**Kick-off: foldable camera quadcopter**

We need a small camera drone that folds for the pocket of a rucksack. It is for families and first-time pilots who want pictures of a day out and won't pay for a serious aircraft. It is a cheap product; cost decides wherever flight time doesn't. Plan for 100,000 a year.

**Flight**
- 22 minutes of hover on one charge, from a 3.7 V supply, at 24 W.
- Full thrust of at least 1.5 times the weight, so that it holds its own in a breeze.
- It holds its height by itself.
- Under 250 g ready to fly, the limit of the lightest class where we sell.
- Outdoors in dry weather, up to 35 °C.

**Handling**
- Folded, with its blades on, it fits a pouch of 160 × 160 × 90 mm.
- It opens and folds without tools, with no more than 5 N at the end of an arm, and stays open in flight.
- The camera sends live pictures to a phone. It tilts by hand from level to at least 40° down.
- The pilot can tell nose from tail at dusk.
- The battery comes out without tools for charging, and can't be pushed home upside down.
- Blades and worn drive parts can be changed with a small screwdriver.

**Our shop**
- We mould plastic toys and assemble them by hand.
- Moving cores make a mould dear and slow, so use them only where a straight pull can't form the piece.
- The bench has screwdrivers, small presses and simple jigs. Nobody should have to thread a wire into a closed body.

# The design

**What hover asks of the rotors**

I budget 165 g, but the pieces may add up to nearer 189 g, so I size the thrust on 189 g: 0.189 × 9.81 / 4 = 0.46 N a rotor.

Rotor size decides the flight time. At 130 mm diameter the air passes the rotor at √(0.46 / (2 × 1.2 × 0.0133)) = 3.8 m/s, so the four rotors need 4 × 0.46 × 3.8 = 7.0 W in theory. At 65 mm they need twice that. The brief allows 24 W, so the large rotors may waste about 70% of it, while the small ones would need a drive nearly 60% efficient from battery to air. Cheap small motors and blades won't give that. I take 130 mm.

The energy is 24 W × 22/60 h = 8.8 Wh. A fifth must stay in the cell for landing, so it must hold 8.8 / 0.8 = 11 Wh. A 2.5 Ah lithium cell at 3.7 V holds 9.25 Wh, enough for 18 minutes. I take one of 3.0 Ah, which holds 11.1 Wh and weighs 54 g.

**Turning a large rotor with a cheap motor**

I estimate 5.0 mN·m at each rotor in hover. A brushed coreless motor of 8.5 × 20 mm gives 1.3 mN·m continuously, about a quarter of that. A brushless motor could drive the rotor directly, but each needs a three-phase controller; a brushed one needs a single transistor. I keep the brushed motor and add one spur stage, 9 teeth to 48 at module 0.3. That gives 1.3 × 5.33 × 0.9 = 6.2 mN·m lasting and 8.2 at peak, with the rotor at up to 42,000 / 5.33 = 7,900 rpm. In hover the motor has about a fifth of its continuous torque to spare, and an eighth with blade guards on.

A brass pinion drives an acetal wheel, pressed on a knurled 2 mm stainless shaft. The shaft runs in two oiled bronze bushes, 22 mm between their middles, with the blades 9 mm above the upper one. Motor and bushes all sit in one moulded pod cap, so a single piece sets the 8.55 mm gear centre distance. I expect the motor to bring its sleeve near 90 °C on a 35 °C day, so the cap is PC-ABS; the arms are ABS.

**Four long arms in one pouch**

The rotors stand 159 mm apart fore and aft, which leaves 29 mm between the discs. The front arms are 84.5 mm long from hinge to rotor and the rear ones 64 mm. The front pair folds back by 115°, then the rear pair swings forward by 108°, until its pods lie beside the front arms.

With upright hinges the front arm meets the rear knuckle: its underside is at 20.5 mm and the knuckle's top at 28. Raising the front arms by another 8 mm would clear it, but would make the body taller. I lean the front hinges by 6° instead. The front rotor travels 141 mm as it folds, so it climbs 141 × tan 6° = 15 mm and passes over.

**Hinges that carry thrust, and click**

At full thrust, about 0.75 N, a front hinge carries 0.75 × 84.5 = 63 N·mm. A pin in one shell would take that as a cantilever. I give each root a journal above and below, one from each body shell; at the front their middles are about 6.8 mm apart, so each carries about 9 N. The rear pins are split, and a 12 mm screw joins their halves.

An acetal leaf snaps over a ridge at each end of travel, and the edges of the shell openings are the stops. I estimate 100 to 150 mN·m to leave the open stop. A rotor's reaction is only 8.2, and at the front the thrust on the leaning hinge adds 63 × sin 6° × sin 32.5° = 3.5. At the end of the shorter arm, leaving the stop takes up to 150 / 64 = 2.3 N. A ball and coil spring would do the same with more loose pieces to fit.

**A body built round the battery**

The pack slides in from the tail under a thin deck. The deck carries the boards and keeps their wires out of the bay. A rib on one side of the bay meets a groove in the pack, so an upside-down pack stops short. The cell is 12 mm thick, so the bay reaches down to 6 mm above the ground. The cell has 1.1 mm above it to swell, with a foam strip at each edge to hold it.

The shells are polypropylene, 1.1 mm thick. On our presses ABS shells of this size need 1.3 mm, and 1.3 × 1.05 against 1.1 × 0.90 makes them 38% heavier. Arm covers, blades and battery case are polypropylene too.

**Blades that fold and can be replaced**

Two blades hang on pivots 7.5 mm from the shaft, with 0.2 mm of play under a clamp plate, and spin throws them open. They are 0.8 to 1.2 mm thick outside the root, with a pitch that falls from 23° to 11° at the tip. A cross screw holds the hub to the shaft. At 7,900 rpm the blades can cut a child, so clip-on guards must come in the box, at some cost in thrust. I allow 16 g for the four. Each pod cap has a socket for one; the hoop, its clip and the thrust it costs are still to be worked out.

**Camera and lamps**

The camera housing turns on two trunnions. Rubber rings of 1 mm section, squeezed into a 0.7 mm gap, hold its angle. A keyed pocket keeps the picture level. White headlights, blue lamps in the front pods and a green tail light are there to show which way it points. On the roof the tail light would be hidden from a pilot below. So its lamp lies at the deck's end and points 15° down, through a notch in the top shell's rear edge above the pack.

**How the pieces are made**

At 100,000 a year every plastic piece is injection moulded. Arms are channels open below, closed by a screwed cover, so they leave the mould in a straight pull. The front hinge sockets taper by 8° a side, which lets them leave a straight mould although the hinge leans. Only the hub needs slides, for its cross hole. The rotor shaft is cold headed, knurled and cross-drilled. Circuit boards are etched and foam pads die-cut.

I buy the motors, pinions, bushes, screws, cell, connectors, friction rings, lamps, and a WiFi board with its camera. The cell is rated 8C, or 24 A, and its connectors 15 A, against an estimated 12.5 A at full power. The motor plugs are rated 3 A, which is also a motor's peak.

**Wires through a moving joint**

Two motor leads run in each arm, with two lamp leads more at the front. They bend round a screw boss that takes any pull, pass beside the hinge and rise in a slack loop. All plugs go into the flight board while the body is open. No wire runs to the top shell.

**Assembly and service**

Each arm is finished on the bench: motor and bushes into the cap, cap onto the arm, shaft up from below, then hub and cover. Camera, deck, boards and arms go into the bottom shell, the springs are screwed down, and the leads are plugged in. The top shell closes it, with screws from below. Blades and pack come last.

Three screws free a pair of blades. For a worn wheel, the arm cover and the cross screw come off and the shaft drops out. No screwdriver parts a wheel from its shaft, a pinion from its motor or bushes from their cap, so each pair must be sold as one spare, pressed together. A new motor also means opening the body, because its leads end at the board. The screwdriver pushes the old one from its sleeve through a 2.6 mm hole in the cap. A narrower hole would call for a pin, and one over the leads would let the tool damage them.

**Check against the brief**

The model that follows still lacks the blade guards, the better blades, the faster motors with their plugs and a notch in the pack's edge under the tail light, and these hold up its release.

- **22 minutes:** missed. With a fifth kept for landing, 3.0 Ah lasts 3.0 × 0.8 × 60 / 6.5 = 22 minutes at 24 W, or 6.5 A. But I estimate 26 W, or 7.0 A, which leaves 21 minutes, and 18 with the guards on. Hover must come down to 24 W.
- **24 W at 3.7 V:** missed. I estimate that 24 W lifts 180 g. The aircraft's 189 g takes 24 × (189 / 180)^1.5 = 26 W, and 16 g of guards bring it to 205 g, which takes 24 × (205 / 180)^1.5 = 29 W. The blades must lift that on 18% less power, which is still to be shown.
- **Thrust of 1.5 times the weight:** missed, late in the charge without guards and throughout with them. I estimate 1.62 on a full cell, 1.33 when it rests at 3.7 V and 1.24 at 3.5 V, all without guards. Their weight alone brings the full cell's figure down to 1.62 × 189 / 205 = 1.49, and they cost some thrust as well. A thrust stand comes first, with the guards on. At 3.5 V and 205 g, the rotors must turn at least √(1.5 / 1.24 × 205 / 189) = 1.15 times as fast, so the motors need a faster winding, and plugs for more than 3 A. On a full cell that would draw about 12.5 × 1.15³ = 19 A, so the controller holds the four motors to 14 A together, to spare the 15 A connectors.
- **Height hold:** to be tested. The barometer sits in a foam frame under open foam, out of the rotor wash.
- **Under 250 g:** met, even at the heavier estimate of 189 g; with the guards it comes to 205 g.
- **35 °C, dry:** to be tested at the motor sleeve. The drives are vented and unsealed. A hand folds the arm at the hot cap, so its outside must be measured too, and ribbed to keep fingers off if it can burn; a shield would hold the motor's heat in.
- **Pouch:** met, at about 145 × 143 × 78 mm with blades laid in. Folded, it tips back on its tail.
- **Folding force and staying open:** to be tested; 2.3 N estimated against 5.
- **Camera tilt:** met, 0 to 45°. Live picture: to be tested.
- **Nose from tail:** missed from behind and steeply below, otherwise to be tested. The colours differ, and the tail light shines back and down, but the pack's edge begins to hide it from a pilot more than about 30° below. That edge must be notched under the lamp before release; the model doesn't have this notch yet.
- **Battery:** met; one latch, no tools, and keyed.
- **Screwdriver service:** met for the blades; to be tested for the drives. The root end of each arm cover reaches into the body and has to be flexed out, and a motor has to be pushed from its sleeve with the screwdriver.
- **Moving cores and wiring:** met; one mould has slides, and all plugs go into an open body.
- **Cost:** not costed.

design.py (build123d, millimetres) builds the pieces and their assembly, and ends with product, the parts list, where each made piece names the folder of its shop programs. Its other words: bodies: what moves as one, the first standing still; joins: how the copies of a body hold; joints: a tree, each at 0 in the pose drawn; after: joints that move first; holds_by: the pair that keeps a setting, or hand, or load; stops: copies that meet at the end of a range; couples: gears, screws, belts and cables; cables: drawn only; order: each copy with the way it comes from, and how far; show: about six seconds of the product at work; comes_out: pulls right out; bends: pressed aside as the other moves; limbs: a latch, tab or flap that bends as part of its piece; yearly: how many are made in a year; spec: the ratings, loads, sizes and flows of such a product; drives: what moves each axis; balances: it walks, flies, swims or balances. Part 1 of 3:

FILE: design.py
"""Folding camera quadcopter: nose toward -y, its left side toward +x, feet on z = 0."""
import math
from functools import cache

from build123d import *


ARC = "arc"  # marks the middle point of an arc in an outline
SIDES = (1, -1)  # left, right
SHELL, CAP_WALL, PLATE = 1.1, 0.95, 0.9  # of the shells; of the pod caps; of deck, covers and the pack's case
WALL, DRAFT = 1.0, 1
SHUT_OFF = 3  # draft of openings

# Thread-forming screws: diameter, length, pilot hole, clearance hole
BODY_SCREW, BODY_SCREW_L, BODY_PILOT, BODY_CLEAR = 1.7, 6, 1.3, 2.0
POD_SCREW, POD_SCREW_L, POD_PILOT, POD_CLEAR = 1.4, 5, 1.1, 1.7
BODY_BOSS, POD_BOSS, BODY_WELL, POD_WELL = 3.5, 2.9, 3.6, 3.1
FLAT_HEAD, COUNTERSINK, TIP_ROOM = 2.6, 2.8, 0.6
HINGE_SCREW_L = 12
HUB_SCREW, HUB_SCREW_L, HUB_PILOT, HUB_CLEAR, HUB_WELL = 1.2, 6, 1.0, 1.25, 2.6

# Body: heights
SPLIT, LEDGE_Z, CROWN_Z = 26, 28, 45
SHOULDER_FLOOR, TUB_FLOOR, BELLY = 17.9, 11, 6
NOSE_RISE = [(-54, SHOULDER_FLOOR), (-64, 21.4)]  # the underside climbs toward the nose: y, z
HULL_DRAFT, CROWN_BLEND, LEDGE_BLEND = 2, 1, 0.6
# Body: half outlines at the split and at the crown
NOSE = [(0, -61.7, ARC), (19, -61), (25.5, -51.8, ARC), (35.3, -46), (35.5, -10)]
TAIL = [(22.4, 63.4), (21.5, 65.7, ARC), (19.4, 67.2), (0, 70.6, ARC)]
BASE_PLAN = [*NOSE, (26.8, -2.5), (25.5, 32, ARC), *TAIL]
CROWN_PLAN = [(0, -59.8, ARC), (16, -59.2), (23.3, -50.6, ARC), (34.5, -45.4), (34.8, -10.8), (21.8, -5.2), (20.9, 32, ARC), (18.2, 62.8), (17.3, 65.1, ARC), (15.2, 66.6), (0, 69.3, ARC)]
ROOF = [(-66, 35.9, 0.7), (-42, 40.3, 0.9), (-19, 43.1, 1.3), (5, 44.2, 2.1), (29, 43.5, 2.3), (52, 41.3, 2.3), (75, 37.4, 2.0)]  # y, ridge height, fall at x = 20
FACET = [(-66, 32.7, 0.16), (-42, 34.0, 0.34), (-19, 35.3, 0.41), (12, 37.0, 0.6)]  # shoulder: y, height at x = 35, slope
CHIN = [(-64, 16.6, 6.5, 22.5), (-56, 11, 9, 19.5), (-42, 9, 14, 18.6), (-34, 9, 14, 18.6)]  # y, keel height, keel half width, height at x = 24
LEDGE_X, LEDGE_Y = 30, -5.3
NOSE_SEAM_Y, TAIL_SEAM, SEAM_W, SEAM_DEPTH = -19, [(14.5, 49.5), (19.8, 46.5)], 0.5, 0.2
FOOT_X, FOOT_Y = (28.5, 34), (-45.8, -31)
TAIL_Y, TAIL_LIP_Z = 55, 33  # the pack closes the tail behind and under these
BODY_SCREWS = [(14.2, -54), (23.2, -39.5), (23, 10)]
SPIGOT_H, SPIGOT_PLAY = 0.8, 0.2  # the top shell's posts enter the bottom shell beside the front hinges
BELLY_WINDOW, BELLY_END = (16, -24, 46), 65.5  # half width, front and back of the opening that cools the pack
BAY_FLARE = (44, 2.5)  # from here to its mouth the bay widens by so much a side

# Arm hinges
FRONT_PIVOT, FRONT_ANGLE, FRONT_LENGTH, FRONT_Z = (31, -28), -37.5, 84.5, 20.5
REAR_PIVOT, REAR_ANGLE, REAR_LENGTH, REAR_Z = (45, 48), 30, 64, 15.5
FRONT_FOLD, REAR_FOLD = 115, 108  # until the front arm lies on the flank, and the rear pod beside it
LEAN, LEAN_TOWARD = 6, -70  # the front hinge leans, so that the arm climbs over the rear knuckle
KNUCKLE_R, KNUCKLE_BACK, KNUCKLE_WEB = 11, 13.3, (23.5, 54)  # a web runs from the knuckle's back to the tail
KNUCKLE_SEAT, POST_SPLIT, LEAD_IN = REAR_Z - 1.7, 5.8, 0.4  # a rear hinge's pin is split this high in the arm, and most of it stands in the bottom shell
POST_D, ROOT_TUBE, HINGE_PLAY = 4.2, 6.6, 0.2
BULKHEAD, BULKHEAD_T, ROOT_SCREW = 9.2, 1.2, 18  # from the hinge
STUB_D, STUB_H, STUB_TAPER, COLLAR = 3.8, {1: 2.4, -1: 5.5}, 8, 0.8  # a front hinge's upper and lower journal
ROOT_OFFSET = (-0.45, 0.3)  # of the front root's tube, which follows the leaning hinge
SLOT_END_Y = -4.6  # the front arm folds through the shoulder's rear corner; the opening's top edge slopes with it
SILL_Y, SILL_Z = -19, 21  # the rim under the opening
SHOULDER_WALL = (7, 24.6, 7.7)  # it closes the opening behind the arm: from and to along the folded arm, and how far inboard

# Detent springs: each is a see-saw on a spigot, whose tail leans on a rib
DETENT_Z, LEAF_R, LEAF_H, LEAF_T = 6.7, 8.1, (3.4, 6), (1.7, 2.2)  # height and thickness at the tip and at the eye
DETENT_SCREW, DETENT_TAIL = 15.2, 7  # from the tooth to the spigot, and on to the rib
EYE_D, EYE_BORE, EYE_WEB = 5, 3, 2
DETENT_TIES = [(-4, 0), (-4, 0), (-7.6, 3.2), (-7.6, 3.2)]  # ribs from each spigot to the nearest wall
STEEP, GENTLE, CREST = 62, 38, 0.5  # steep flanks hold an arm open; gentle ones let it in, and out of the folded stop
TOOTH_R, RIDGE_R, OPEN_LEAD, FOLD_LEAD = 5.95, 6.9, 6, 10  # at each stop the tooth presses on the flank of a ridge, which lies so many degrees before it
FRONT_DETENT, REAR_DETENT = 217.5, 180 - (REAR_FOLD + OPEN_LEAD - FOLD_LEAD) / 2  # round the hinge, from the arm
FRONT_RIDGES = (FRONT_DETENT - FRONT_FOLD + FOLD_LEAD, FRONT_DETENT - OPEN_LEAD)
REAR_RIDGES = (REAR_DETENT + OPEN_LEAD, REAR_DETENT + REAR_FOLD - FOLD_LEAD)

# Arms and pods: x runs outward from the rotor, z up from the arm's underside
BEAM_W, BEAM_H, ARM_BEVEL = 12, 9, 0.35
ARM_WALL, LENS_T = {FRONT_LENGTH: WALL, REAR_LENGTH: CAP_WALL}, 1.1
BOX_EXTRA = {FRONT_LENGTH: 0.1, REAR_LENGTH: 0}  # the long arm's box has a thicker wall, through which the melt runs from the pod to the beam
BOX_X, BOX_W, POD_R, SEAM_Z = -26, 13.4, 13.2, 16.5
CAP_RIM_Z, CAP_Z, CAP_TOP_R = 25, 28.5, 9
BULGE_X, BULGE_R, BULGE_Z = -12, 6.35, 28
BOX_SCREW_X, CAP_SCREW_R, CAP_SCREW_ANGLE = -21.3, 10.1, 68
VENT_X, VENT_W, VENT_Y = -1.1, 4, (5, 11.4)
SLOT_X, SLOT_W, SLOT_Z = -14.6, 2.8, 18.3
SOCKET_X, SOCKET_W, SOCKET_Z = (6.5, 11.5), 4.4, 24
POD_LENS_Y, POD_LENS_Z, LAMP_BOARD_X = 10.5, 11, 8.6
LAMP_BOARD = (13, 6, 0.8)
LAMP_Z, POD_LAMP_Y = 13.2, 2.8
LAMP_PEG_Y, LAMP_PEG_HOLE, LAMP_LEADS = 4.9, 1.3, (1.27, -1.0)
REAR_FOOT_X, REAR_FOOT_W = (4.6, 11.6), 8
SOLE, SOLE_X, FOOT_BLEND, FOOT_SCREW_ANGLE = 1, 1.6, 0.6, 40  # the rear cover is doubled round its foot, screwed on each side of it, and lies on a rib and two bosses
FENCE, COMBS = [(-2.7, -8.3), (-6.6, -6.3)], [(7.1, -CAP_SCREW_ANGLE), (10.3, -108)]  # they keep the left pod's lamp leads off the gear; a comb's radius and angle
COMB_Z, COMB_SLOT, WIRE_SLOT, CHICANE = 11.3, 1.05, 1.2, 7
WIRE_GATE = [(148, 212), (148, 221)]  # round the rear and the front root

# Rotor drive
MODULE, PINION_TEETH, GEAR_TEETH, SHIFT, BACKLASH = 0.3, 9, 48, 0.3, 0.06
RATIO = GEAR_TEETH / PINION_TEETH
MOTOR_X = -MODULE * (PINION_TEETH + GEAR_TEETH) / 2
MOTOR_D, MOTOR_L, MOTOR_Z, MOTOR_SHAFT = 8.5, 20, 5.3, 1  # size 8520
GEAR_Z, GEAR_W, GEAR_HUB = 2, 2.4, 3.35
SHAFT_D, SHAFT_TOP, SHAFT_HEAD = 2, 34.6, (3.4, 0.7)
CROSS_Z, CROSS_SEAT = 32.6, 2.5  # the hub's screw passes through the shaft
BUSH_D, BUSH_L, BUSH_FLANGE = 4, 3, (5, 0.5)
TUBE_Z, TUBE_D, SLEEVE_Z = (6, 30), 5.9, 8
SLEEVE_BORE, SLEEVE_D, SLEEVE_RIBS, LEAD_WAY = 8.55, 10.7, 4, (-14.45, 2.1)  # the sleeve's channel for the motor's leads: its back, and its width
GRIP, HUB_PLAY = 0.05, 0.03  # of press fits in plastic; the gear sits on a knurl, which adds 0.15; bushes and motor are also shut in

# Rotors
ROTOR_D, BLADE_PIVOT, HUB_W = 130, 7.5, 8.4
NECK_D, NECK_Z, BAR_Z, PLATE_Z, HUB_TOP = 10.5, 29.2, (34.8, 36.4), 39.4, 42
PIVOT_D, BLADE_ROOT, BLADE_ROOT_H, BLADE_PLAY = 3.4, 7.8, 2.8, 0.2
BLADE_Z = (BAR_Z[1] + PLATE_Z) / 2
# Blade sections: span from the pivot, leading edge, trailing edge, pitch angle, thickness
BLADE = [(2.4, 2.5, -2.5, 0, 2.2), (6, 2.9, -3.1, 6, 1.8), (12, 4.2, -5.8, 20, 1.2), (20, 6, -9.5, 23, 1.0), (29, 6.3, -10, 19, 0.9),
         (38, 5.9, -9.2, 16, 0.8), (46, 5, -7.6, 13, 0.8), (53, 3.8, -5.2, 12, 0.8), (ROTOR_D / 2 - BLADE_PIVOT, 1.6, -2.8, 11, 0.8)]
# Share of the chord, and half thickness as a share of the thickness; the taper to the trailing edge is kept short, so that it fills
AEROFOIL = [(0.04, 0.32), (0.12, 0.45), (0.35, 0.5), (0.65, 0.45), (0.93, 0.39)]
NOSE_LAND, TRAIL_LAND = 0.2, 0.3
BLADE_SWING = (130, 136)  # back and forward, until the blade meets the hub
HUB_ANGLES = (-50, -42, 142, 78)  # front left, front right, rear left, rear right

# Lights and button
HEADLIGHT_X, HEADLIGHT_Y, HEADLIGHT_Z = 27.7, (-55.2, -45), 26.8
HEADLIGHT_FRONT, HEADLIGHT_BACK = (4.2, 4.7), (5, 5.9)  # half width, half height
TAIL_LAMP_AT, TAIL_TILT = (0, 61.8, 35.9), 15  # the lamp lies at the deck's end and points so many degrees down
TAIL_NOTCH = (4, 36.4)  # half width and top of the notch in the top shell's rear edge, through which it shines
BUTTON_Y, BUTTON_D, RING_D, RING_SEAT_Z = -6, 10.2, 12.6, 41.9
BEZEL_Z = 43.3, 43.8  # where the chamfers round the button and the gauge's lamps begin
BUTTON_TRAVEL, BUTTON_LIFT = 0.15, 0.35  # the switch's stroke, and the button's play under its ring
GAUGE_Y, GAUGE_PITCH, GAUGE_D, GAUGE_SEAT_Z = 5.5, 5.5, 1.8, 42
GAUGE = [GAUGE_Y + k * GAUGE_PITCH for k in range(4)]
GUIDE_Z, LENS_GRIP = (38, 39.1), 0.1  # the light guide's bar runs on under the button; it is pressed into the top shell

# Camera
CAMERA_AT, CAMERA_D, CAMERA_REACH, CAMERA_BACK, CAMERA_TILT = (0, -54, 14.4), 10.8, 9.4, 4, 45
TRUNNION_D, CHEEK_X, SADDLE_X, CAMERA_LUG = 3, 6.15, (6.85, 9), (7, 3)
CAMERA_MODULE, CAMERA_KEY, CAMERA_POCKET, CAMERA_STOP_Z = 5.5, 1, 2, 20.4

# Pack, deck and boards
CELL, CELL_Y = (34, 70, 12), -23.6  # size 123468, and 2 for its protection board
CELL_PAD, CELL_PAD_X, LID_T = (4, 30, 1.5), 13.5, 0.8
PACK_W, PACK_Y, PACK_Z, PACK_WALL = 37, -32, (7.3, 22.1), PLATE
PACK_SEAT, PACK_BACK, PACK_NOSE, PACK_PLAY = PACK_Z[1] - LID_T, 47.6, (2, 1.5), 0.25  # the nose's chamfers: at its sides, and underneath
KEY_X, KEY_END, KEY_Z, KEY_W = 10.5, -25.6, 12, 1.2  # a rib in the bay, on one side only, stops a pack that is upside down
LATCH_Y, LATCH_W, LATCH_T, LATCH_LIFT, BARB_Y, BARB_H = (48.6, 64.5), 12, 1.4, 1.3, (58, 62.5), 1.1
DECK_Z, DECK_T, DECK_SCREWS = PACK_Z[1] + 0.2, PLATE, [(15, -42), (23, 26)]
DECK_WINDOW, PAD_WINDOW, RAIL_H, RAMP_Y, RAMP_X = (26.6, 55), (13, 8), 2.5, (44, 64.5), 15
CONNECTOR, CONNECTOR_Z, SUPPLY_WAY = (12, 6, 6), 11.6, (14, -37)
SOCKET_Y, PLUG_Y = PACK_Y - 1.6, PACK_Y + PACK_WALL + 0.1
BOARD, BOARD_Y, BOARD_Z = (38, 58, 0.8), 7, 28
BOARD_SCREWS = [(s * 15.5, BOARD_Y + t * 25.5) for s in SIDES for t in SIDES]
BOARD_TOP, DECK_TOP = BOARD_Z + BOARD[2], DECK_Z + DECK_T
WIFI, WIFI_Y, WIFI_TAPE, WIFI_LEADS = (22, 26, 1), -33, (18, 20, 1), (7.6, 6)
BARO_AT, BARO_WELL, BARO_FOAM, SWITCH_H = (7, 11.5), (3.6, 5.6), (9.6, 11.6, 2), 2.5
MOTOR_SOCKETS = [(15.5, -10.5), (-15.5, -10.5), (15.5, 24.5), (-15.5, 24.5)]
LAMP_SOCKETS = [(15.5, -0.3), (-15.5, -0.3), (15.5, 5.5), (-15.5, 5.5), (-15.5, 12.8)]  # pods, headlights, tail
WIFI_SOCKET, SUPPLY_SOCKET, AERIAL_PAD = (15.5, 12.5), (0, -10.2), (9.5, 33.5)
SUPPLY_PLUG, SUPPLY_PITCH = (10.2, 20, 5.2), 5  # XT30, mated: width, reach from its pins, height


def tan(degrees):
    return math.tan(math.radians(degrees))


def polar(r, degrees, about=(0, 0)):
    return about[0] + r * math.cos(math.radians(degrees)), about[1] + r * math.sin(math.radians(degrees))


def beside(pivot, degrees, along, across):
    """The point so far along a line from the pivot, and so far to its left."""
    return polar(across, degrees + 90, polar(along, degrees, pivot))


def paired(points):
    return [(s * x, y) for x, y in points for s in SIDES]


def whole(half):
    """A half outline from nose to tail, with its mirror image."""
    return [*half, *((-p[0], *p[1:]) for p in reversed(half) if p[0])]


def rect(x0, x1, y0, y1):
    return [(x0, y0), (x1, y0), (x1, y1), (x0, y1)]


def stadium(x0, x1, r):
    return [(x0, -r), (x1, -r), (x1 + r, 0, ARC), (x1, r), (x0, r), (x0 - r, 0, ARC)]


def outline(points, z=0.0, inset=0.0):
    """A closed wire of lines and arcs through anticlockwise points, moved in by inset."""
    count = len(points)
    corners = [k for k in range(count) if len(points[k]) == 2]
    runs = [(a, *((a + 1) % count,) * ((a + 1) % count != b), b) for a, b in zip(corners, corners[1:] + corners[:1])]
    edge = lambda ends: Edge.make_line(*ends) if len(ends) == 2 else Edge.make_three_point_arc(*ends)
    spots, normals = [Vector(*p[:2], z) for p in points], [[] for _ in points]
    for run in runs:
        line = edge([spots[k] for k in run])
        for k, t in zip(run, (0, 1) if len(run) == 2 else (0, 0.5, 1)):
            normals[k].append(Vector(0, 0, 1).cross(line.tangent_at(t)))
    spots = [p + (n[0] + n[-1]) * (inset / (1 + n[0].dot(n[-1]))) for p, n in zip(spots, normals)]
    return Wire([edge([spots[k] for k in run]) for run in runs])


def drafted(points, z0, z1, draft=DRAFT, inset=0.0, at=None):
    """An outline drawn from z0 to z1, narrowing toward z1; it has its size at z0, or at the height at."""
    lean = lambda z: inset + (z - (z0 if at is None else at)) * math.copysign(1, z1 - z0) * tan(draft)
    return Solid.make_loft([outline(points, z, lean(z)) for z in (z0, z1)], ruled=True)


def moulded(points, z0, z1, angle, inset, at):
    """Like drafted, for an outline whose arcs run on smoothly from its lines: their faces are true cones."""
    with BuildPart() as block:
        extrude(Face(outline(points, z0, inset)), z1 - z0, dir=(0, 0, 1))
        draft([f for f in block.faces() if abs(f.normal_at().Z) < 0.1], Plane.XY.offset(at), math.copysign(angle, z1 - z0))
    return block.part


def peg(at, z0, z1, d, draft=0.6):
    """A boss or a core pin that grows from z0 and is d across at its free end z1."""
    plane, high = Plane((*at, z0), x_dir=(1, 0, 0), z_dir=(0, 0, z1 - z0)), abs(z1 - z0)
    return Solid.make_cone(d / 2 + high * tan(draft), d / 2, high, plane) if draft else Solid.make_cylinder(d / 2, high, plane)


def pilot(at, mouth, tip, d):
    """A cored hole for a thread-forming screw, with room beyond the screw's tip."""
    return peg(at, mouth, tip + math.copysign(TIP_ROOM, tip - mouth), d - 0.05, 0.5)


def rib(a, b, z0, z1, thick=0.9):
    """A rib from a to b that grows from z0 and is so thick at its free edge z1."""
    way = math.degrees(math.atan2(b[1] - a[1], b[0] - a[0]))
    return drafted([beside(p, way, 0, t * thick / 2) for p, t in ((a, -1), (b, -1), (b, 1), (a, 1))], z0, z1, 0.6, at=z1)


def turned(profile):
    """A solid of revolution about z through (radius, z) points."""
    return Solid.revolve(Face(Wire.make_polygon([(r, 0, z) for r, z in profile])), 360, Axis.Z)


def mirrored(*shapes):
    return [twin for shape in shapes for twin in (shape, shape.mirror(Plane.YZ))]


def teeth(count, shift):
    """Involute spur teeth of 20 degrees, the first on +x."""
    pitch_r = MODULE * count / 2
    base_r, tip_r, root_r = pitch_r * math.cos(math.radians(20)), pitch_r + MODULE * (1 + shift), pitch_r - MODULE * (1.25 - shift)
    involute = lambda a: math.tan(a) - a
    thick = MODULE * (math.pi / 2 + 2 * shift * tan(20)) - BACKLASH / 2
    half = lambda r: math.degrees(thick / (2 * pitch_r) + involute(math.radians(20)) - involute(math.acos(min(base_r / r, 1))))
    start = max(root_r, base_r)
    flank = [(root_r,)] * (root_r < base_r) + [(start,), ((start + tip_r) / 2, ARC), (tip_r,)]
    return Face(outline([(*polar(r, 360 * k / count + s * half(r)), *mark) for k in range(count) for s in (-1, 1) for r, *mark in flank[::-s]]))


# ---------------------------------------------------------------- places

FRONT_ROTOR, REAR_ROTOR = polar(FRONT_LENGTH, FRONT_ANGLE, FRONT_PIVOT), polar(REAR_LENGTH, REAR_ANGLE, REAR_PIVOT)
PODS = [Location((s * x, y, z), (0, 0, 90 - s * (90 - angle))) for (x, y), z, angle in ((FRONT_ROTOR, FRONT_Z, FRONT_ANGLE), (REAR_ROTOR, REAR_Z, REAR_ANGLE)) for s in SIDES]
HUBS = [Location(pod.position, (0, 0, angle)) for pod, angle in zip(PODS, HUB_ANGLES)]
CAP_SCREWS = [polar(CAP_SCREW_R, s * CAP_SCREW_ANGLE) for s in SIDES]
FOOT_SCREWS = [polar(CAP_SCREW_R, s * FOOT_SCREW_ANGLE) for s in SIDES]
POD_BOSSES = [*CAP_SCREWS, (BOX_SCREW_X, 0)]
ARM_LENGTHS = [FRONT_LENGTH, FRONT_LENGTH, REAR_LENGTH, REAR_LENGTH]
HUB_SCREWS = [(x, 0) for x in (-BLADE_PIVOT, 0, BLADE_PIVOT)]
FRONT_HINGE = Plane((*FRONT_PIVOT, FRONT_Z + DETENT_Z), z_dir=(*polar(tan(LEAN), LEAN_TOWARD), 1))
COLLAR_LOW, COLLAR_HIGH = -DETENT_Z - COLLAR, BEAM_H - DETENT_Z + COLLAR  # the front root's thrust faces, along its hinge
# A spring's place: on the hinge, x toward its tooth, its leaf along +y; turned over where the leaf runs clockwise
DETENTS = [Location(Plane((s * x, y, z + DETENT_Z), x_dir=(*polar(1, 90 - s * (90 - angle)), 0), z_dir=(0, 0, s * way)))
           for (x, y), z, angle, way in ((FRONT_PIVOT, FRONT_Z, FRONT_ANGLE + FRONT_DETENT, -1), (REAR_PIVOT, REAR_Z, REAR_ANGLE + REAR_DETENT, 1)) for s in SIDES]


def spot(place, *point):
    return tuple((place * Pos(*point)).position)


def cover_screws(length):
    """Where the heads of a cover's screws lie."""
    rear = length == REAR_LENGTH
    return [*((*at, -SOLE * rear) for at in (FOOT_SCREWS if rear else CAP_SCREWS)), (BOX_SCREW_X, 0, 0), (ROOT_SCREW - length, 0, 0)]


def knuckle():
    """The left rear knuckle's outline, from the ledge round the hinge and back to the flank."""
    front = beside(REAR_PIVOT, REAR_ANGLE, 0, -KNUCKLE_R)
    root = (LEDGE_X, front[1] - (front[0] - LEDGE_X) * tan(REAR_ANGLE))
    return [root, front, (*polar(KNUCKLE_R, REAR_ANGLE, REAR_PIVOT), ARC), *(beside(REAR_PIVOT, REAR_ANGLE, along, KNUCKLE_R) for along in (0, -KNUCKLE_BACK)), KNUCKLE_WEB]


LOWER_PLAN = [*NOSE, (LEDGE_X, LEDGE_Y), *knuckle(), *TAIL]


# ---------------------------------------------------------------- body shells

@cache
def roof(drop=0.0):
    """All that lies under the crowned back and the two shoulder facets, lowered by drop."""
    sections = []
    for y, ridge, fall in ROOF:
        eaves = [Vector(s * 40, y, ridge - drop - 4 * fall) for s in SIDES]
        feet = [Vector(s * 40, y, 10) for s in SIDES]
        sections.append(Wire([Edge.make_three_point_arc(eaves[0], (0, y, ridge - drop), eaves[1]), Edge.make_line(eaves[1], feet[1]), Edge.make_line(feet[1], feet[0]), Edge.make_line(feet[0], eaves[0])]))
    facet = Solid.make_loft([Wire.make_polygon([(9, y, z - 1.13 * drop + 26 * slope), (44, y, z - 1.13 * drop - 9 * slope), (44, y, 60), (9, y, 60)]) for y, z, slope in FACET])
    return Solid.make_loft(sections).cut(*mirrored(facet))


@cache
def upper_hull(inset=0.0):
    """The top shell's outer body; with an inset, the room in it, which runs past the split."""
    past = 0.1 * bool(inset)
    foot = [(p[0] + past * (p[0] - q[0]), p[1] + past * (p[1] - q[1]), *p[2:]) for p, q in zip(BASE_PLAN, CROWN_PLAN)]
    low = SPLIT - past * (CROWN_Z - SPLIT)
    with BuildPart() as ledge:
        add(moulded(whole([(LEDGE_X, -12), *knuckle(), (18, KNUCKLE_WEB[1])]), low, LEDGE_Z - inset, HULL_DRAFT, inset, SPLIT))
        if inset in (0, SHELL):
            fillet(ledge.edges().group_by(Axis.Z)[-1], LEDGE_BLEND)
    with BuildPart() as hull:
        add(Solid.make_loft([outline(whole(foot), low, inset), outline(whole(CROWN_PLAN), CROWN_Z, inset)], ruled=True))
        add(roof(inset), mode=Mode.INTERSECT)
        if not inset:
            flanks = [f for f in hull.faces() if abs(f.normal_at().Z) < 0.7 and not (f.normal_at().Y > 0.5 and f.center().Y < 0)]  # a shoulder's back edge stays sharp
            fillet([e for f in flanks for e in f.edges() if e.bounding_box().min.Z > SPLIT + 2], CROWN_BLEND)
        add(ledge.part)
    return hull.part


@cache
def lower_hull(inset=0.0):
    """The bottom shell's outer body; with an inset, the room in it, which runs past the split."""
    high, bay = SPLIT + 2 * bool(inset), PACK_W / 2 + PACK_PLAY + SHELL
    flare_y, flare = BAY_FLARE
    with BuildPart() as hull:
        with BuildSketch(Plane.YZ):
            Polygon(*((y, z + inset) for y, z in NOSE_RISE[::-1]), (80, SHOULDER_FLOOR + inset), (80, 30), (NOSE_RISE[1][0], 30), align=None)
        extrude(amount=70, both=True)
        add(drafted(whole([(21.5, -22), (70, 50), (70, 80)]), 30, TUB_FLOOR + inset, HULL_DRAFT, inset, at=TUB_FLOOR))
        add(drafted(whole([(bay, -46), (bay, flare_y), (bay + flare, TAIL_Y), (bay + flare, TAIL_Y + 1 + 10 * inset), (LATCH_W / 2 + 4, BELLY_END + 10 * inset)]), 30, BELLY + inset, HULL_DRAFT, inset, at=BELLY))
        add(Solid.make_loft([Wire.make_polygon([(x, y, z + 1.4 * inset) for x, z in ((-half, keel), (half, keel), (24, rim), (24, 27), (-24, 27), (-24, rim))]) for y, keel, half, rim in CHIN], ruled=True))
        add(moulded(whole(LOWER_PLAN), high, BELLY - 1, HULL_DRAFT, inset, SPLIT), mode=Mode.INTERSECT)
        add(mirrored(drafted(rect(*FOOT_X, *FOOT_Y), SHOULDER_FLOOR + 0.5 + inset, inset, 2.5, inset, at=SHOULDER_FLOOR)))  # front feet
    return hull.part


def nacelle(grow=0.0, past=0.0):
    """The headlight's faceted body about its lamp, which shines along -y."""
    sections, length = [], HEADLIGHT_Y[1] - HEADLIGHT_Y[0]
    for y in (HEADLIGHT_Y[0] - past, HEADLIGHT_Y[1] + past):
        w, h = (a + (b - a) * (y - HEADLIGHT_Y[0]) / length + grow for a, b in zip(HEADLIGHT_FRONT, HEADLIGHT_BACK))
        half = [(w - 1.6, -h), (w - 0.2, 1.4 - h), (w, SPLIT - HEADLIGHT_Z), (w - 0.2, h - 1.4), (w - 1.6, h)]
        sections.append(Wire.make_polygon([(x, y, z) for x, z in whole(half)]))
    return Solid.make_loft(sections, ruled=True)


def front_arm_slot():
    """The left front arm's opening in plan: its two ends are the arm's stops."""
    edge = [beside(FRONT_PIVOT, FRONT_ANGLE, along, -BEAM_W / 2) for along in (3, 16)]
    return [*edge, (46, SLOT_END_Y), (28.8, SLOT_END_Y)]


@cache
def upper_openings():
    """Notches in the top shell's rim: front arms, headlights, the pack's end and the tail lamp."""
    top = FRONT_Z + BEAM_H
    with BuildPart() as slot:
        with BuildSketch(Plane.YZ):
            Polygon((-50, 20), (0, 20), (0, top + 5.4), (-24, top + 1.3), (-39, top + 0.5), (-50, top + 0.5), align=None)
        extrude(amount=60)
        add(drafted(front_arm_slot(), SPLIT - 1, top + 8, SHUT_OFF, at=top - 2.6), mode=Mode.INTERSECT)  # the open arm bears here, beside its top wall
    return [*mirrored(slot.part, Pos(HEADLIGHT_X, 0, HEADLIGHT_Z) * nacelle(0.1, 1)), drafted(rect(-30, 30, TAIL_Y, 80), SPLIT - 1, TAIL_LIP_Z, SHUT_OFF, at=TAIL_LIP_Z),
            drafted(rect(-TAIL_NOTCH[0], TAIL_NOTCH[0], 66, 80), TAIL_LIP_Z - 1, TAIL_NOTCH[1], SHUT_OFF, at=TAIL_NOTCH[1])]


@cache
def lower_openings():
    """Notches in the bottom shell's rim: the four arms, headlights and the pack's end."""
    local = lambda along, across: beside(REAR_PIVOT, REAR_ANGLE, along, across)
    stop = -KNUCKLE_R * tan(REAR_FOLD - 90) - BEAM_W / 2 / math.sin(math.radians(REAR_FOLD))
    window = drafted([local(stop, -8), local(stop, -15), local(15, -15), local(15, BEAM_W / 2), local(2, BEAM_W / 2)], SPLIT + 1, REAR_Z - 0.5, SHUT_OFF, at=REAR_Z - 0.5)
    slot = drafted(front_arm_slot(), SPLIT + 1, SHOULDER_FLOOR + SHELL, SHUT_OFF, at=FRONT_Z - 2).cut(drafted(rect(20, 50, SILL_Y, 0), BELLY, SILL_Z, SHUT_OFF, at=SILL_Z))
    return [*mirrored(window, slot, Pos(HEADLIGHT_X, 0, HEADLIGHT_Z) * nacelle(0.1, 1)), drafted(rect(-30, 30, TAIL_Y, 80), SPLIT + 1, BELLY + SHELL, SHUT_OFF, at=BELLY + SHELL)]


def stub(way):
    """The left front hinge's seat in the top (1) or bottom (-1) shell: a pad with a tapered journal."""
    face = (COLLAR_HIGH if way > 0 else COLLAR_LOW) + way * HINGE_PLAY / 2
    plane = FRONT_HINGE.offset(face)
    with BuildPart() as seat:
        add(peg(tuple(plane.origin)[:2], 42 if way > 0 else SHOULDER_FLOOR + SHELL / 2, plane.origin.Z - way, ROOT_TUBE - 0.4))
        split(bisect_by=plane, keep=Keep.TOP if way > 0 else Keep.BOTTOM)
        add(plane.location * peg((0, 0), way * 0.2, -way * STUB_H[way], STUB_D - 2 * STUB_H[way] * tan(STUB_TAPER), STUB_TAPER))
    return seat.part


def stub_axis(way):
    return tuple(FRONT_HINGE.offset((COLLAR_HIGH if way > 0 else COLLAR_LOW) - way * STUB_H[1] / 2).origin)[:2]


def shoulder_wall(z0):
    """The wall beside the folded left front arm, from z0 to the split."""
    *ends, across = SHOULDER_WALL
    return rib(*(beside(FRONT_PIVOT, FRONT_ANGLE + FRONT_FOLD, along, across) for along in ends), z0, SPLIT)


def hinge_post(at, z0):
    """One shell's half of a rear hinge's pin, with a lead-in."""
    tip, r = REAR_Z + POST_SPLIT, POST_D / 2
    return Pos(*at) * turned([(0, z0), (r + abs(z0 - tip) * tan(0.6), z0), (r, tip + math.copysign(LEAD_IN, z0 - tip)), (r - LEAD_IN / 2, tip), (0, tip)])


def roof_holes():
    """Button and gauge: holes that widen outward."""
    hole = lambda y, d, seat, bezel: Pos(0, y) * turned([(0, seat), (d / 2, seat), (d / 2 + 0.02, bezel), (d / 2 + 45 - bezel, 45), (0, 45)])
    return [hole(BUTTON_Y, RING_D + 0.1, RING_SEAT_Z, BEZEL_Z[0]), *(hole(y, GAUGE_D - LENS_GRIP, GAUGE_SEAT_Z, BEZEL_Z[1]) for y in GAUGE)]


def make_top_shell():
    bands = lambda w: [drafted(rect(-19, 19, NOSE_SEAM_Y - w / 2, NOSE_SEAM_Y + w / 2), 35, 46, 0),
                       drafted(whole([*((x, y - w / 2) for x, y in TAIL_SEAM), *((x, y + w / 2) for x, y in TAIL_SEAM[::-1])]), 35, 46, 0)]
    with BuildPart() as seams:
        add(bands(SEAM_W))
        add(roof(SEAM_DEPTH), mode=Mode.SUBTRACT)
    with BuildPart() as inside:
        for x, y in paired(BODY_SCREWS):
            add(peg((x, y), 46, SPLIT, BODY_BOSS))
        add(mirrored(rib(BODY_SCREWS[2], (28, BODY_SCREWS[2][1]), 46, SPLIT + SHELL / 2, 2)))
        add(mirrored(rib(BODY_SCREWS[1], (36, BODY_SCREWS[1][1] - 0.6), 46, SPLIT + SPIGOT_H + 0.2, SHELL)))  # it backs the front arm's stop
        add(mirrored(shoulder_wall(46), rib((12, RAMP_Y[1] - 2), (12, 72), 46, TAIL_LIP_Z + DECK_T + 0.2)))  # the second backs the deck's ramp
        add(mirrored(stub(1), rib((23.5, HEADLIGHT_Y[1] + 0.85), (31, HEADLIGHT_Y[1] + 0.85), 46, HEADLIGHT_Z + 4, SHELL)))
        add(peg((0, BUTTON_Y), 46, RING_SEAT_Z, RING_D + 2.4))
        add(rib((0, GAUGE[0] - 2.2), (0, GAUGE[-1] + 2.2), 46, GAUGE_SEAT_Z, 4.4))
        add([band - roof(SHELL + SEAM_DEPTH + 0.05) for band in bands(SEAM_W + 1.5)])  # the wall is made up behind the seams
        add(upper_hull(SHELL / 2), mode=Mode.INTERSECT)
    with BuildPart() as shell:
        add(upper_hull())
        add(upper_hull(SHELL), mode=Mode.SUBTRACT)
        add(upper_openings(), mode=Mode.SUBTRACT)
        add(seams.part, mode=Mode.SUBTRACT)
        add(inside.part)
        for at in paired([REAR_PIVOT]):  # rear hinge posts
            add(peg(at, LEDGE_Z - SHELL / 2, REAR_Z + BEAM_H + HINGE_PLAY / 2, POST_D + 1.6))
            add(hinge_post(at, LEDGE_Z - SHELL))
            add(pilot(at, REAR_Z + POST_SPLIT, KNUCKLE_SEAT + HINGE_SCREW_L, BODY_PILOT), mode=Mode.SUBTRACT)
        add([pilot(at, SPLIT - 1, SPLIT - 1.2 + BODY_SCREW_L, BODY_PILOT) for at in paired(BODY_SCREWS)], mode=Mode.SUBTRACT)
        add([peg(at, SPLIT, 32.5, 1.1) for at in paired([stub_axis(1)])], mode=Mode.SUBTRACT)
        add(roof_holes(), mode=Mode.SUBTRACT)
    return shell.part


def screw_wells(grow=0.0):
    """The wells in the bottom shell through which the body screws are driven."""
    return [peg(at, BELLY - 1, SPLIT - 1.2 + 1.2 * grow / SHELL, BODY_WELL + 2 * grow) for at in paired(BODY_SCREWS)]


@cache
def belly_openings():
    """What is cut into the bottom shell from below: the camera's bay and arch, the pack's two windows and the hinges' recesses."""
    _, y, z = CAMERA_AT
    r = CAMERA_D / 2 + 0.15
    arch = Face(Wire([Edge.make_three_point_arc((r, -66, z + 0.2), (0, -66, z + r), (-r, -66, z + 0.2)), *Wire.make_polygon([(-r, -66, z + 0.2), (-r - 0.5, -66, 6), (r + 0.5, -66, 6), (r, -66, z + 0.2)], close=False).edges()]))
    return [drafted(rect(-SADDLE_X[0], SADDLE_X[0], y - 5, y + 7.5), 6, z + 3.5, SHUT_OFF, at=z), Solid.extrude(arch, (0, 8, 0)),
            *(drafted(rect(-half, half, y0, y1), BELLY - 2, BELLY + SHELL, SHUT_OFF, at=BELLY + SHELL) for half, y0, y1 in (BELLY_WINDOW, (LATCH_W / 2, BARB_Y[0] - 6, BARB_Y[1] + 0.15))),
            *(peg(at, 6, KNUCKLE_SEAT, BODY_WELL) for at in paired([REAR_PIVOT])), *(peg(at, 16, FRONT_Z + 0.4, 1.6, 0) for at in paired([stub_axis(-1)]))]


def make_bottom_shell():
    _, camera_y, camera_z = CAMERA_AT
    socket_x, socket_y = CONNECTOR[0] / 2 + 0.1, SOCKET_Y - CONNECTOR[1] - 0.1
    with BuildPart() as inside:
        add(screw_wells(SHELL))
        add([peg(at, BELLY, SPLIT + SPIGOT_H, BODY_BOSS + SPIGOT_PLAY + 2 * SHELL) for at in paired(BODY_SCREWS[1:2])])  # collars
        add([peg(at, BELLY, DECK_Z, POD_BOSS) for at in paired(DECK_SCREWS)])
        add([peg(at, BELLY, REAR_Z - HINGE_PLAY / 2, POST_D + HINGE_PLAY + 2 * SHELL) for at in paired([REAR_PIVOT])])
        for place, (tie_x, tie_y) in zip(DETENTS, DETENT_TIES):  # a spigot for each spring and a rib for its tail, boxed in with the wall
            on_floor, z = lambda x, y: spot(place, LEAF_R + x, DETENT_SCREW + y, 0)[:2], place.position.Z
            spigot, heel, under = on_floor(0, 0), on_floor(-LEAF_T[1] / 2, DETENT_TAIL), z - LEAF_H[1] / 2 - 0.2
            add([peg(spigot, BELLY, z - EYE_WEB / 2, EYE_BORE), rib(spigot, on_floor(tie_x, tie_y), BELLY, under, 1.3), rib(heel, on_floor(-5, DETENT_TAIL), BELLY, min(z + 1, SPLIT), 1.3)])
            add([rib(spigot, on_floor(-2, DETENT_TAIL), BELLY, under, SHELL), *[rib(heel, on_floor(-3.6, DETENT_TAIL), SPLIT - 1, z + 1, 1.3)] * (z > SPLIT)])
        add(mirrored(shoulder_wall(BELLY), *(rib((PACK_W / 2 + 0.5, y), (x, y), BELLY, DECK_Z - RAIL_H) for x, y in (spot(DETENTS[0], LEAF_R, DETENT_SCREW, 0)[:2], BODY_SCREWS[2]))))  # ledges for the deck's rails
        add(rib((KEY_X, PACK_Y - 1), (KEY_X, KEY_END), BELLY, KEY_Z, KEY_W))
        add(mirrored(rib((23.2, HEADLIGHT_Y[1] + 0.85), (26.6, HEADLIGHT_Y[1] + 0.85), BELLY, HEADLIGHT_Z - 4, SHELL)))
        add(mirrored(drafted(rect(SADDLE_X[0] - 0.6, SADDLE_X[1], camera_y - 3.2, camera_y + 3.2), BELLY, camera_z + 3, at=camera_z + 3)))  # camera saddles
        add(drafted(rect(-socket_x - WALL, socket_x + WALL, socket_y - WALL, PACK_Y - 0.2), BELLY, CONNECTOR_Z + 4, at=CONNECTOR_Z + 4))  # pocket of the pack's socket
        add(lower_hull(SHELL / 2), mode=Mode.INTERSECT)
    with BuildPart() as shell:
        add(lower_hull())
        add(lower_hull(SHELL), mode=Mode.SUBTRACT)
        add(lower_openings(), mode=Mode.SUBTRACT)
        add(inside.part)
        add([*mirrored(stub(-1)), *(hinge_post(at, REAR_Z - 1) for at in paired([REAR_PIVOT]))])
        add([*screw_wells(), *belly_openings()], mode=Mode.SUBTRACT)
        add([peg(at, SPLIT + 2, SPLIT, BODY_BOSS + SPIGOT_PLAY, 3) for at in paired(BODY_SCREWS[1:2])], mode=Mode.SUBTRACT)
        add([peg(at, SPLIT + 1, SPLIT - 2, BODY_CLEAR, 0) for at in paired(BODY_SCREWS)], mode=Mode.SUBTRACT)
        add([peg(at, REAR_Z + POST_SPLIT, TUB_FLOOR, BODY_CLEAR - 0.2, 0.5) for at in paired([REAR_PIVOT])], mode=Mode.SUBTRACT)
        add([pilot(at, DECK_Z + 1, DECK_TOP - POD_SCREW_L, POD_PILOT) for at in paired(DECK_SCREWS)], mode=Mode.SUBTRACT)
        add([pilot(spot(p, LEAF_R, DETENT_SCREW, 0)[:2], p.position.Z, p.position.Z + EYE_WEB / 2 - POD_SCREW_L, POD_PILOT) for p in DETENTS], mode=Mode.SUBTRACT)
        add(drafted(rect(-socket_x, socket_x, socket_y, socket_y + CONNECTOR[1] + 0.2), SPLIT, BELLY + SHELL, 0.6, at=BELLY + SHELL), mode=Mode.SUBTRACT)
        add(mirrored(rib((3, socket_y - 0.3), (3, socket_y + CONNECTOR[1] + 0.5), BELLY + SHELL, CONNECTOR_Z)))
        add(drafted(rect(-4, 4, PACK_Y - 2, PACK_Y + 1), SPLIT, CONNECTOR_Z + 1, at=CONNECTOR_Z + 1), mode=Mode.SUBTRACT)
        r = TRUNNION_D / 2 + 0.1
        with BuildSketch(Plane.YZ):
            with Locations((camera_y, camera_z)):
                Circle(r)
                Polygon((-r, 0), (r, 0), (r + 0.1, 4), (-r - 0.1, 4), align=None)
        extrude(amount=SADDLE_X[1] + 0.5, both=True, mode=Mode.SUBTRACT)
    return shell.part


def under_deck(rise=0.0):
    """All that lies under the deck and its ramp, raised by rise."""
    (foot, end), z = RAMP_Y, DECK_Z + rise
    slope = (TAIL_LIP_Z - DECK_Z) / (end - foot)
    with BuildPart() as below:
        with BuildSketch(Plane.YZ):
            Polygon((-90, -20), (90, -20), (90, TAIL_LIP_Z + rise * (1 + slope / 4)), (end, TAIL_LIP_Z + rise * (1 + slope / 4)), (foot - rise / 4, z), (-90, z), align=None)
        extrude(amount=60, both=True)
    return below.part


def make_deck():
    """Roof of the battery bay, with a ramp that leads the pack in: it carries the boards and the tail lamp, and holds down the pack's socket and the camera's trunnions."""
    _, camera_y, camera_z = CAMERA_AT
    _, lamp_y, lamp_z = TAIL_LAMP_AT
    (front_x, front_y), (rear_x, rear_y) = DECK_SCREWS
    rail = PACK_W / 2 + PACK_PLAY + DECK_T / 2 + 0.05
    edge, (way_x, way_y) = rail + 0.55, SUPPLY_WAY
    plan = [(4.3, camera_y + 6.5), (4.3, camera_y - 2.5), (10, camera_y - 2.5), (10, front_y - 5), (front_x + 3, front_y - 3), (front_x + 3, -32), (edge, -29), (edge, rear_y - 4), (rear_x + 2.6, rear_y - 2.6), (rear_x + 2.6, rear_y + 2.6),
            (edge, rear_y + 4), (edge, RAMP_Y[0] - 1), (RAMP_X, RAMP_Y[0] + 4), (RAMP_X, RAMP_Y[1])]
    with BuildPart() as deck:
        extrude(Face(outline(whole(plan), DECK_Z)), SPLIT, dir=(0, 0, 1))
        with BuildSketch(Plane.XY.offset(DECK_Z)):
            with Locations((0, BOARD_Y)):  # under the flight board
                RectangleRounded(*DECK_WINDOW, 3)
            with Locations((0, WIFI_Y + PAD_WINDOW[1] / 2)):  # under the WiFi pad
                RectangleRounded(*PAD_WINDOW, 2)
            with Locations((way_x + 3.5, way_y)):  # open at the side, for the supply leads
                RectangleRounded(10, 4.6, 1.5)
            with Locations(*paired(DECK_SCREWS)):
                Circle(POD_CLEAR / 2)
        extrude(amount=DECK_T, mode=Mode.SUBTRACT)
        add(under_deck(DECK_T), mode=Mode.INTERSECT)
        add([peg(at, DECK_Z, BOARD_Z, POD_BOSS + 0.2) for at in BOARD_SCREWS])
        add(mirrored(rib((BOARD[0] / 2 - 0.7, BOARD_Y - 6), (BOARD[0] / 2 - 0.7, BOARD_Y + 4), DECK_Z, BOARD_Z)))  # under the lamps' plugs
        add(rib((-2.6, lamp_y + 1.8), (2.6, lamp_y + 1.8), DECK_Z, lamp_z - 0.8, 1.4))  # the tail lamp's cradle
        add(TAIL_LAMP * LAMP_AXIS * peg((0, 0), 0, -5, 3.06, 0), mode=Mode.SUBTRACT)
        add(under_deck(), mode=Mode.SUBTRACT)
        add(mirrored(rib((8.1, camera_y - 1.3), (8.1, camera_y + 1.3), DECK_Z, camera_z + TRUNNION_D / 2 + 0.1, 1.2)))
        add(mirrored(rib((4.9, camera_y - 1.3), (4.9, camera_y + 6), DECK_Z, CAMERA_STOP_Z, WALL)))  # stops for the camera's lugs
        add(mirrored(rib((rail, -28), (rail, RAMP_Y[0] - 1), DECK_Z, DECK_Z - RAIL_H, DECK_T)))  # rails, which guide the pack and stiffen the deck
        add(rib((-4, PACK_Y - 4), (4, PACK_Y - 4), DECK_Z, CONNECTOR_Z + CONNECTOR[2] + 0.1))
        add([pilot(at, BOARD_Z + 1, BOARD_TOP - POD_SCREW_L + 0.2, POD_PILOT) for at in BOARD_SCREWS], mode=Mode.SUBTRACT)
    return deck.part


# ---------------------------------------------------------------- button and lights

def make_button_ring():
    with BuildPart() as ring:
        add(turned([(BUTTON_D / 2 + 0.1, 0), (RING_D / 2, 0), (RING_D / 2 - 0.03, 2), (RING_D / 2 - 0.4, 2.4), (BUTTON_D / 2 + 0.15, 2.4)]))
        add(turned([(BUTTON_D / 2 + 0.1, -1), (RING_D / 2 + 1, -1), (RING_D / 2 + 1, 0), (BUTTON_D / 2 + 0.1, 0)]))
    return ring.part


def make_button():
    """It stands on the switch, and its flange clears the ring."""
    foot, r, flange = BOARD_TOP + SWITCH_H - RING_SEAT_Z, BUTTON_D / 2, -1 - BUTTON_LIFT
    with BuildPart() as button:
        add(turned([(0, foot), (1, foot), (1.15, 1.2), (r - 1.1, 1.2), (r - 1, flange - 1), (r + 1, flange - 1), (r + 1, flange), (r, flange), (r - 0.06, 2.2), (r - 0.4, 2.6), (r - 1.2, 2.6), (r - 1.6, 2.3), (0, 2.3)]))
    return button.part


def make_light_guide():
    """Its eye guides the button's stem, and its two posts keep the ring and the button in the top shell."""
    (low, high), r = GUIDE_Z, GAUGE_D / 2
    posts = [BUTTON_Y + s * (RING_D / 2 + 0.8) for s in SIDES]
    with BuildPart() as guide:
        with BuildSketch(Plane.XY.offset(low)):
            with Locations((0, (posts[1] + GAUGE[-1]) / 2)):
                SlotCenterToCenter(GAUGE[-1] - posts[1], 3.2, rotation=90)
            with Locations((0, BUTTON_Y)):
                Circle(2.5)
                Circle(1.3, mode=Mode.SUBTRACT)
        extrude(amount=high - low)
        add([peg((0, y), high, RING_SEAT_Z - 1, 1.4) for y in posts])
        for y in GAUGE:
            tip = turned([(0, GAUGE_SEAT_Z), (r, GAUGE_SEAT_Z), (r, 43.8), (r - 0.2, 44), (0, 44)])
            add([peg((0, y), high, GAUGE_SEAT_Z, GAUGE_D + 0.8), Pos(0, y) * tip, peg((0, y), low, BOARD_TOP + 1.4, GAUGE_D)])
    return guide.part


LAMP_AXIS = Rot(90, 0, 0)  # turns z to -y
TAIL_LAMP = Pos(*TAIL_LAMP_AT) * Rot(-TAIL_TILT, 0, 0)  # the tail lamp's place; it shines along its y


def make_headlight():
    front = -HEADLIGHT_Y[0]
    with BuildPart() as lens:
        add(nacelle())
        add(nacelle(-0.95, 1) & Solid.make_box(20, 10, 20, Plane((-10, HEADLIGHT_Y[0] + 4.2, -10))), mode=Mode.SUBTRACT)
        add(LAMP_AXIS * turned([(0, front - 5), (1.53, front - 5), (1.53, front - 2), (3, front), (0, front)]), mode=Mode.SUBTRACT)  # reflector
    return lens.part


def pod_window(grow=0.0):
    return drafted(rect(6.5, 18, -POD_LENS_Y, POD_LENS_Y), SEAM_Z + grow, POD_LENS_Z - grow, SHUT_OFF, -grow, at=POD_LENS_Z)


def gate_pocket():
    """Room in the window's sill for the stub of the lens's gate."""
    return drafted(rect(POD_R - 2.2, POD_R - 0.65, -1.5, 1.5), POD_LENS_Z + 1, POD_LENS_Z - 0.5, SHUT_OFF, at=POD_LENS_Z - 0.5)


def make_pod_lens():
    with BuildPart() as lens:
        add(pod(0, 0))
        add(pod(LENS_T, -1), mode=Mode.SUBTRACT)
        add(pod_window(-0.05), mode=Mode.INTERSECT)
        for s in SIDES:  # pegs for the lamp board
            add(Pos(0, s * LAMP_PEG_Y, LAMP_Z) * Rot(0, 90, 0) * turned([(0, LAMP_BOARD_X - 0.4), (0.6, LAMP_BOARD_X - 0.4), (0.6, LAMP_BOARD_X + LAMP_BOARD[2]), (1.05, LAMP_BOARD_X + LAMP_BOARD[2]), (1.1, 11.4), (0, 11.4)]))
    return lens.part

def make_lamp_board():
    with BuildPart() as board:
        with BuildSketch():
            Rectangle(*LAMP_BOARD[:2])
            with Locations((LAMP_PEG_Y, 0), (-LAMP_PEG_Y, 0)):
                Circle(LAMP_PEG_HOLE / 2, mode=Mode.SUBTRACT)
        extrude(amount=LAMP_BOARD[2])
    return board.part


# ---------------------------------------------------------------- arms

def pod(inset, z0, z1=SEAM_Z):
    return peg((0, 0), z0, z1, 2 * (POD_R - inset - z1 * tan(DRAFT)), DRAFT)


def beam_plan(length):
    r = BEAM_W / 2
    return [(-length, -r), (BOX_X + 6, -r), (BOX_X + 6, r), (-length, r), (-length - r, 0, ARC)]


BOX_PLAN = rect(BOX_X, -5, -BOX_W / 2, BOX_W / 2)


@cache
def arm_room(length, inset):
    """The room in an arm: open below, and open above in the pod."""
    with BuildPart() as room:
        add(drafted(BOX_PLAN, -1, SEAM_Z + 1, inset=inset + BOX_EXTRA[length], at=0))
        add(Solid.make_box(12, 20, 5, Plane((BOX_X - 1, -10, SEAM_Z - inset))).cut(peg((BULGE_X + 0.3, 0), 10, 30, 11.4, 0)), mode=Mode.SUBTRACT)
        add(moulded(beam_plan(length), -1, BEAM_H - inset, DRAFT, inset, 0))
        add(pod(inset, -1, SEAM_Z + 1))
    return room.part


def wire_height(length):
    """A front arm's four wires, or a rear arm's two, lie one on the other."""
    return 4 if length == FRONT_LENGTH else 3


def wire_gate(length):
    """The notch in the root through which the wires leave for the body."""
    sides = WIRE_GATE[length == FRONT_LENGTH]
    return drafted([polar(r, angle, (-length, 0)) for r, angle in ((4.3, sides[0]), (10, sides[0]), (10, sides[1]), (4.3, sides[1]), (4.3, 180))], -1, wire_height(length), SHUT_OFF, at=4)


def detent_ridge(root, angle, flanks):
    """A ridge up the root, with its clockwise and its anticlockwise flank."""
    before, after = (CREST / 2 + 1.4 / tan(flank) for flank in flanks)
    section = [(RIDGE_R - 1.4, -before), (RIDGE_R, -CREST / 2), (RIDGE_R, CREST / 2), (RIDGE_R - 1.4, after)]
    return drafted([beside(root, angle, *p) for p in section], 0, BEAM_H - 0.6, at=DETENT_Z)


def upper_pilots():
    """Screw holes for the cap, and one in the box for a blade guard."""
    return [pilot(at, SEAM_Z + 0.5, SEAM_Z + 1.2 - POD_SCREW_L, POD_PILOT) for at in POD_BOSSES]


def pod_boss(at):
    """A screw boss up the pod, tied to its wall."""
    return [peg(at, SEAM_Z, PLATE, POD_BOSS), rib(at, polar(POD_R - 0.9, math.degrees(math.atan2(at[1], at[0]))), SEAM_Z, PLATE, 1.2)]


def arm(length, ridges):
    """What all arms share: beam, box and pod, open below, with the root's detent ridges at these angles."""
    root, wall = (-length, 0), ARM_WALL[length]
    with BuildPart() as part:
        extrude(Face(outline(beam_plan(length))), BEAM_H, taper=DRAFT)
        chamfer(part.edges().group_by(Axis.Z)[-1], ARM_BEVEL)
        extrude(Face(outline(BOX_PLAN)), SEAM_Z, taper=DRAFT)
        chamfer(part.edges().group_by(Axis.Z)[-1], ARM_BEVEL)
        add([pod(0, 0), detent_ridge(root, ridges[0], (STEEP, GENTLE)), detent_ridge(root, ridges[1], (GENTLE, STEEP))])
        add([arm_room(length, wall), wire_gate(length)], mode=Mode.SUBTRACT)
        for at in CAP_SCREWS:
            add(pod_boss(at))
        add([peg((BOX_SCREW_X, 0), SEAM_Z - wall / 2, PLATE, POD_BOSS), rib((BOX_SCREW_X, -5.7), (BOX_SCREW_X, 5.7), SEAM_Z - wall / 2, 11, wall)])
        add(peg((ROOT_SCREW - length, 0), BEAM_H - wall / 2, PLATE, POD_BOSS, DRAFT))
        x = BULKHEAD - length  # a bulkhead and a web take the stop's force; between two slots the wires bend round the boss, which takes their pull
        for at, thick in ((x, BULKHEAD_T), (ROOT_SCREW + CHICANE - length, wall)):
            add(rib((at, -5.3), (at, 5.3), BEAM_H - wall / 2, PLATE, thick))
            add(drafted(rect(at - 2, at + 2, -WIRE_SLOT / 2, WIRE_SLOT / 2), 0, wire_height(length), at=4), mode=Mode.SUBTRACT)
        add(rib((2.8 - length, 0), (x, 0), BEAM_H - wall / 2, 4.2, wall))
        add([*upper_pilots(), *(pilot(at, 0, POD_SCREW_L, POD_PILOT) for at in POD_BOSSES), pilot((ROOT_SCREW - length, 0), 0, BEAM_H - wall - TIP_ROOM - 0.2, POD_PILOT)], mode=Mode.SUBTRACT)
        add(peg((BOX_SCREW_X, 0), SEAM_Z + 1, SEAM_Z - 0.4, 1.7, 0), mode=Mode.SUBTRACT)
    return part.part


ARM_HINGE = Plane(PODS[0].inverse() * FRONT_HINGE.location)  # the front hinge, in the left arm


def root_sockets():
    """Upper socket, its lead-in, and lower socket."""
    taper = lambda face, way: peg((0, 0), face + way, face - way * (STUB_H[way] + 0.3), STUB_D + HINGE_PLAY - 2 * (STUB_H[way] + 0.4) * tan(STUB_TAPER), STUB_TAPER)
    lead_in = peg((0, 0), COLLAR_HIGH + 0.1, COLLAR_HIGH - 2 * LEAD_IN, STUB_D - LEAD_IN, 35)
    return [ARM_HINGE.location * socket for socket in (taper(COLLAR_HIGH, 1), lead_in, taper(COLLAR_LOW, -1))]


def comb_slots():
    return [drafted([beside((0, 0), angle, *p) for p in rect(r - COMB_SLOT / 2, r + COMB_SLOT / 2, -0.8, 0.8)], SEAM_Z + 1, COMB_Z, SHUT_OFF, at=COMB_Z + 0.5) for r, angle in COMBS]


@cache
def make_front_arm_left():
    root = (ROOT_OFFSET[0] - FRONT_LENGTH, ROOT_OFFSET[1])
    with BuildPart() as tube:
        add(peg(root, BEAM_H - WALL / 2, -2, ROOT_TUBE))
        add(peg(tuple(ARM_HINGE.offset(COLLAR_HIGH).origin)[:2], BEAM_H - WALL / 2, BEAM_H + 2, ROOT_TUBE - 0.4))
        split(bisect_by=ARM_HINGE.offset(COLLAR_LOW), keep=Keep.TOP)
        split(bisect_by=ARM_HINGE.offset(COLLAR_HIGH), keep=Keep.BOTTOM)
    with BuildPart() as part:
        add(arm(FRONT_LENGTH, FRONT_RIDGES))
        add(tube.part)
        add([rib((BOX_X - 6, s * 3.6), (BOX_X - 6, s * 5.3), BEAM_H - WALL / 2, PLATE, WALL) for s in SIDES])  # ledges for the cover
        (r, inner), (_, outer) = COMBS  # two combs and a fence for the lamp leads
        add([rib(polar(r - 1.6, inner), polar(CAP_SCREW_R - 1, inner), SEAM_Z, COMB_Z - 1.5, WALL), rib(FENCE[0], polar(POD_R - 0.9, outer), SEAM_Z, COMB_Z - 1.5, WALL), rib(*FENCE, SEAM_Z, PLATE, WALL)])
        add([*root_sockets(), *comb_slots(), pod_window(0.01), gate_pocket()], mode=Mode.SUBTRACT)
    return part.part


def make_front_arm_right():
    with BuildPart() as part:
        add(make_front_arm_left().mirror(Plane.XZ))
    return part.part


def root_bore(upper=False):
    """A rear hinge's bore, narrowest where the pin is split, with a lead-in at each mouth."""
    r = lambda z: (POST_D + HINGE_PLAY) / 2 + abs(z - POST_SPLIT) * tan(0.6)
    below = [(0, 0), (r(0) + LEAD_IN / 2, 0), (r(LEAD_IN), LEAD_IN)]
    above = [(r(POST_SPLIT), POST_SPLIT), (r(BEAM_H - 2 * LEAD_IN), BEAM_H - 2 * LEAD_IN), (r(BEAM_H) + LEAD_IN, BEAM_H), (0, BEAM_H)]
    return Pos(-REAR_LENGTH, 0) * turned([*([(0, POST_SPLIT)] if upper else below), *above])


def make_rear_arm():
    with BuildPart() as part:
        add(arm(REAR_LENGTH, REAR_RIDGES))
        add(peg((-REAR_LENGTH, 0), BEAM_H - WALL / 2, 0, ROOT_TUBE))
        for at in FOOT_SCREWS:
            add(pod_boss(at))
        add(rib((REAR_FOOT_X[1] - 1.4, 0), (POD_R - 0.9, 0), SEAM_Z, PLATE, 1.2))  # it carries the foot
        add([root_bore(), *(pilot(at, 0, POD_SCREW_L - SOLE, POD_PILOT) for at in FOOT_SCREWS)], mode=Mode.SUBTRACT)
    return part.part


@cache
def cover(length):
    """The plate that closes an arm from below, with slots that cool the motor and a post that keeps it in its sleeve."""
    gap = ARM_WALL[length] + 0.12
    with BuildPart() as plate:
        with BuildSketch():
            add([Face(outline(beam_plan(length), 0, gap)), Face(outline(BOX_PLAN, 0, gap + BOX_EXTRA[length]))])
            Circle(POD_R - gap)
            with Locations((POD_R - gap - 0.4, 0)):  # a flat for the gate, and to lever the cover out
                Rectangle(2, 10, align=(Align.MIN, Align.CENTER), mode=Mode.SUBTRACT)
            with Locations((-length, 0)):
                Circle(ROOT_TUBE / 2 + 0.7, mode=Mode.SUBTRACT)
            with Locations((1.5 - length, 0)):
                Rectangle(BEAM_W, BEAM_W, align=(Align.MAX, Align.CENTER), mode=Mode.SUBTRACT)
            Circle(SHAFT_HEAD[0] / 2 + 0.5, mode=Mode.SUBTRACT)
            with Locations((-5.5, 0), (-8.5, 0), (-14.5, 0), (-17.5, 0)):
                SlotOverall(8, 1.6, rotation=90, mode=Mode.SUBTRACT)
        extrude(amount=PLATE)
        add(peg((MOTOR_X - 3.1, 0), PLATE, MOTOR_Z - 0.2, 1.6, DRAFT))
    return plate.part
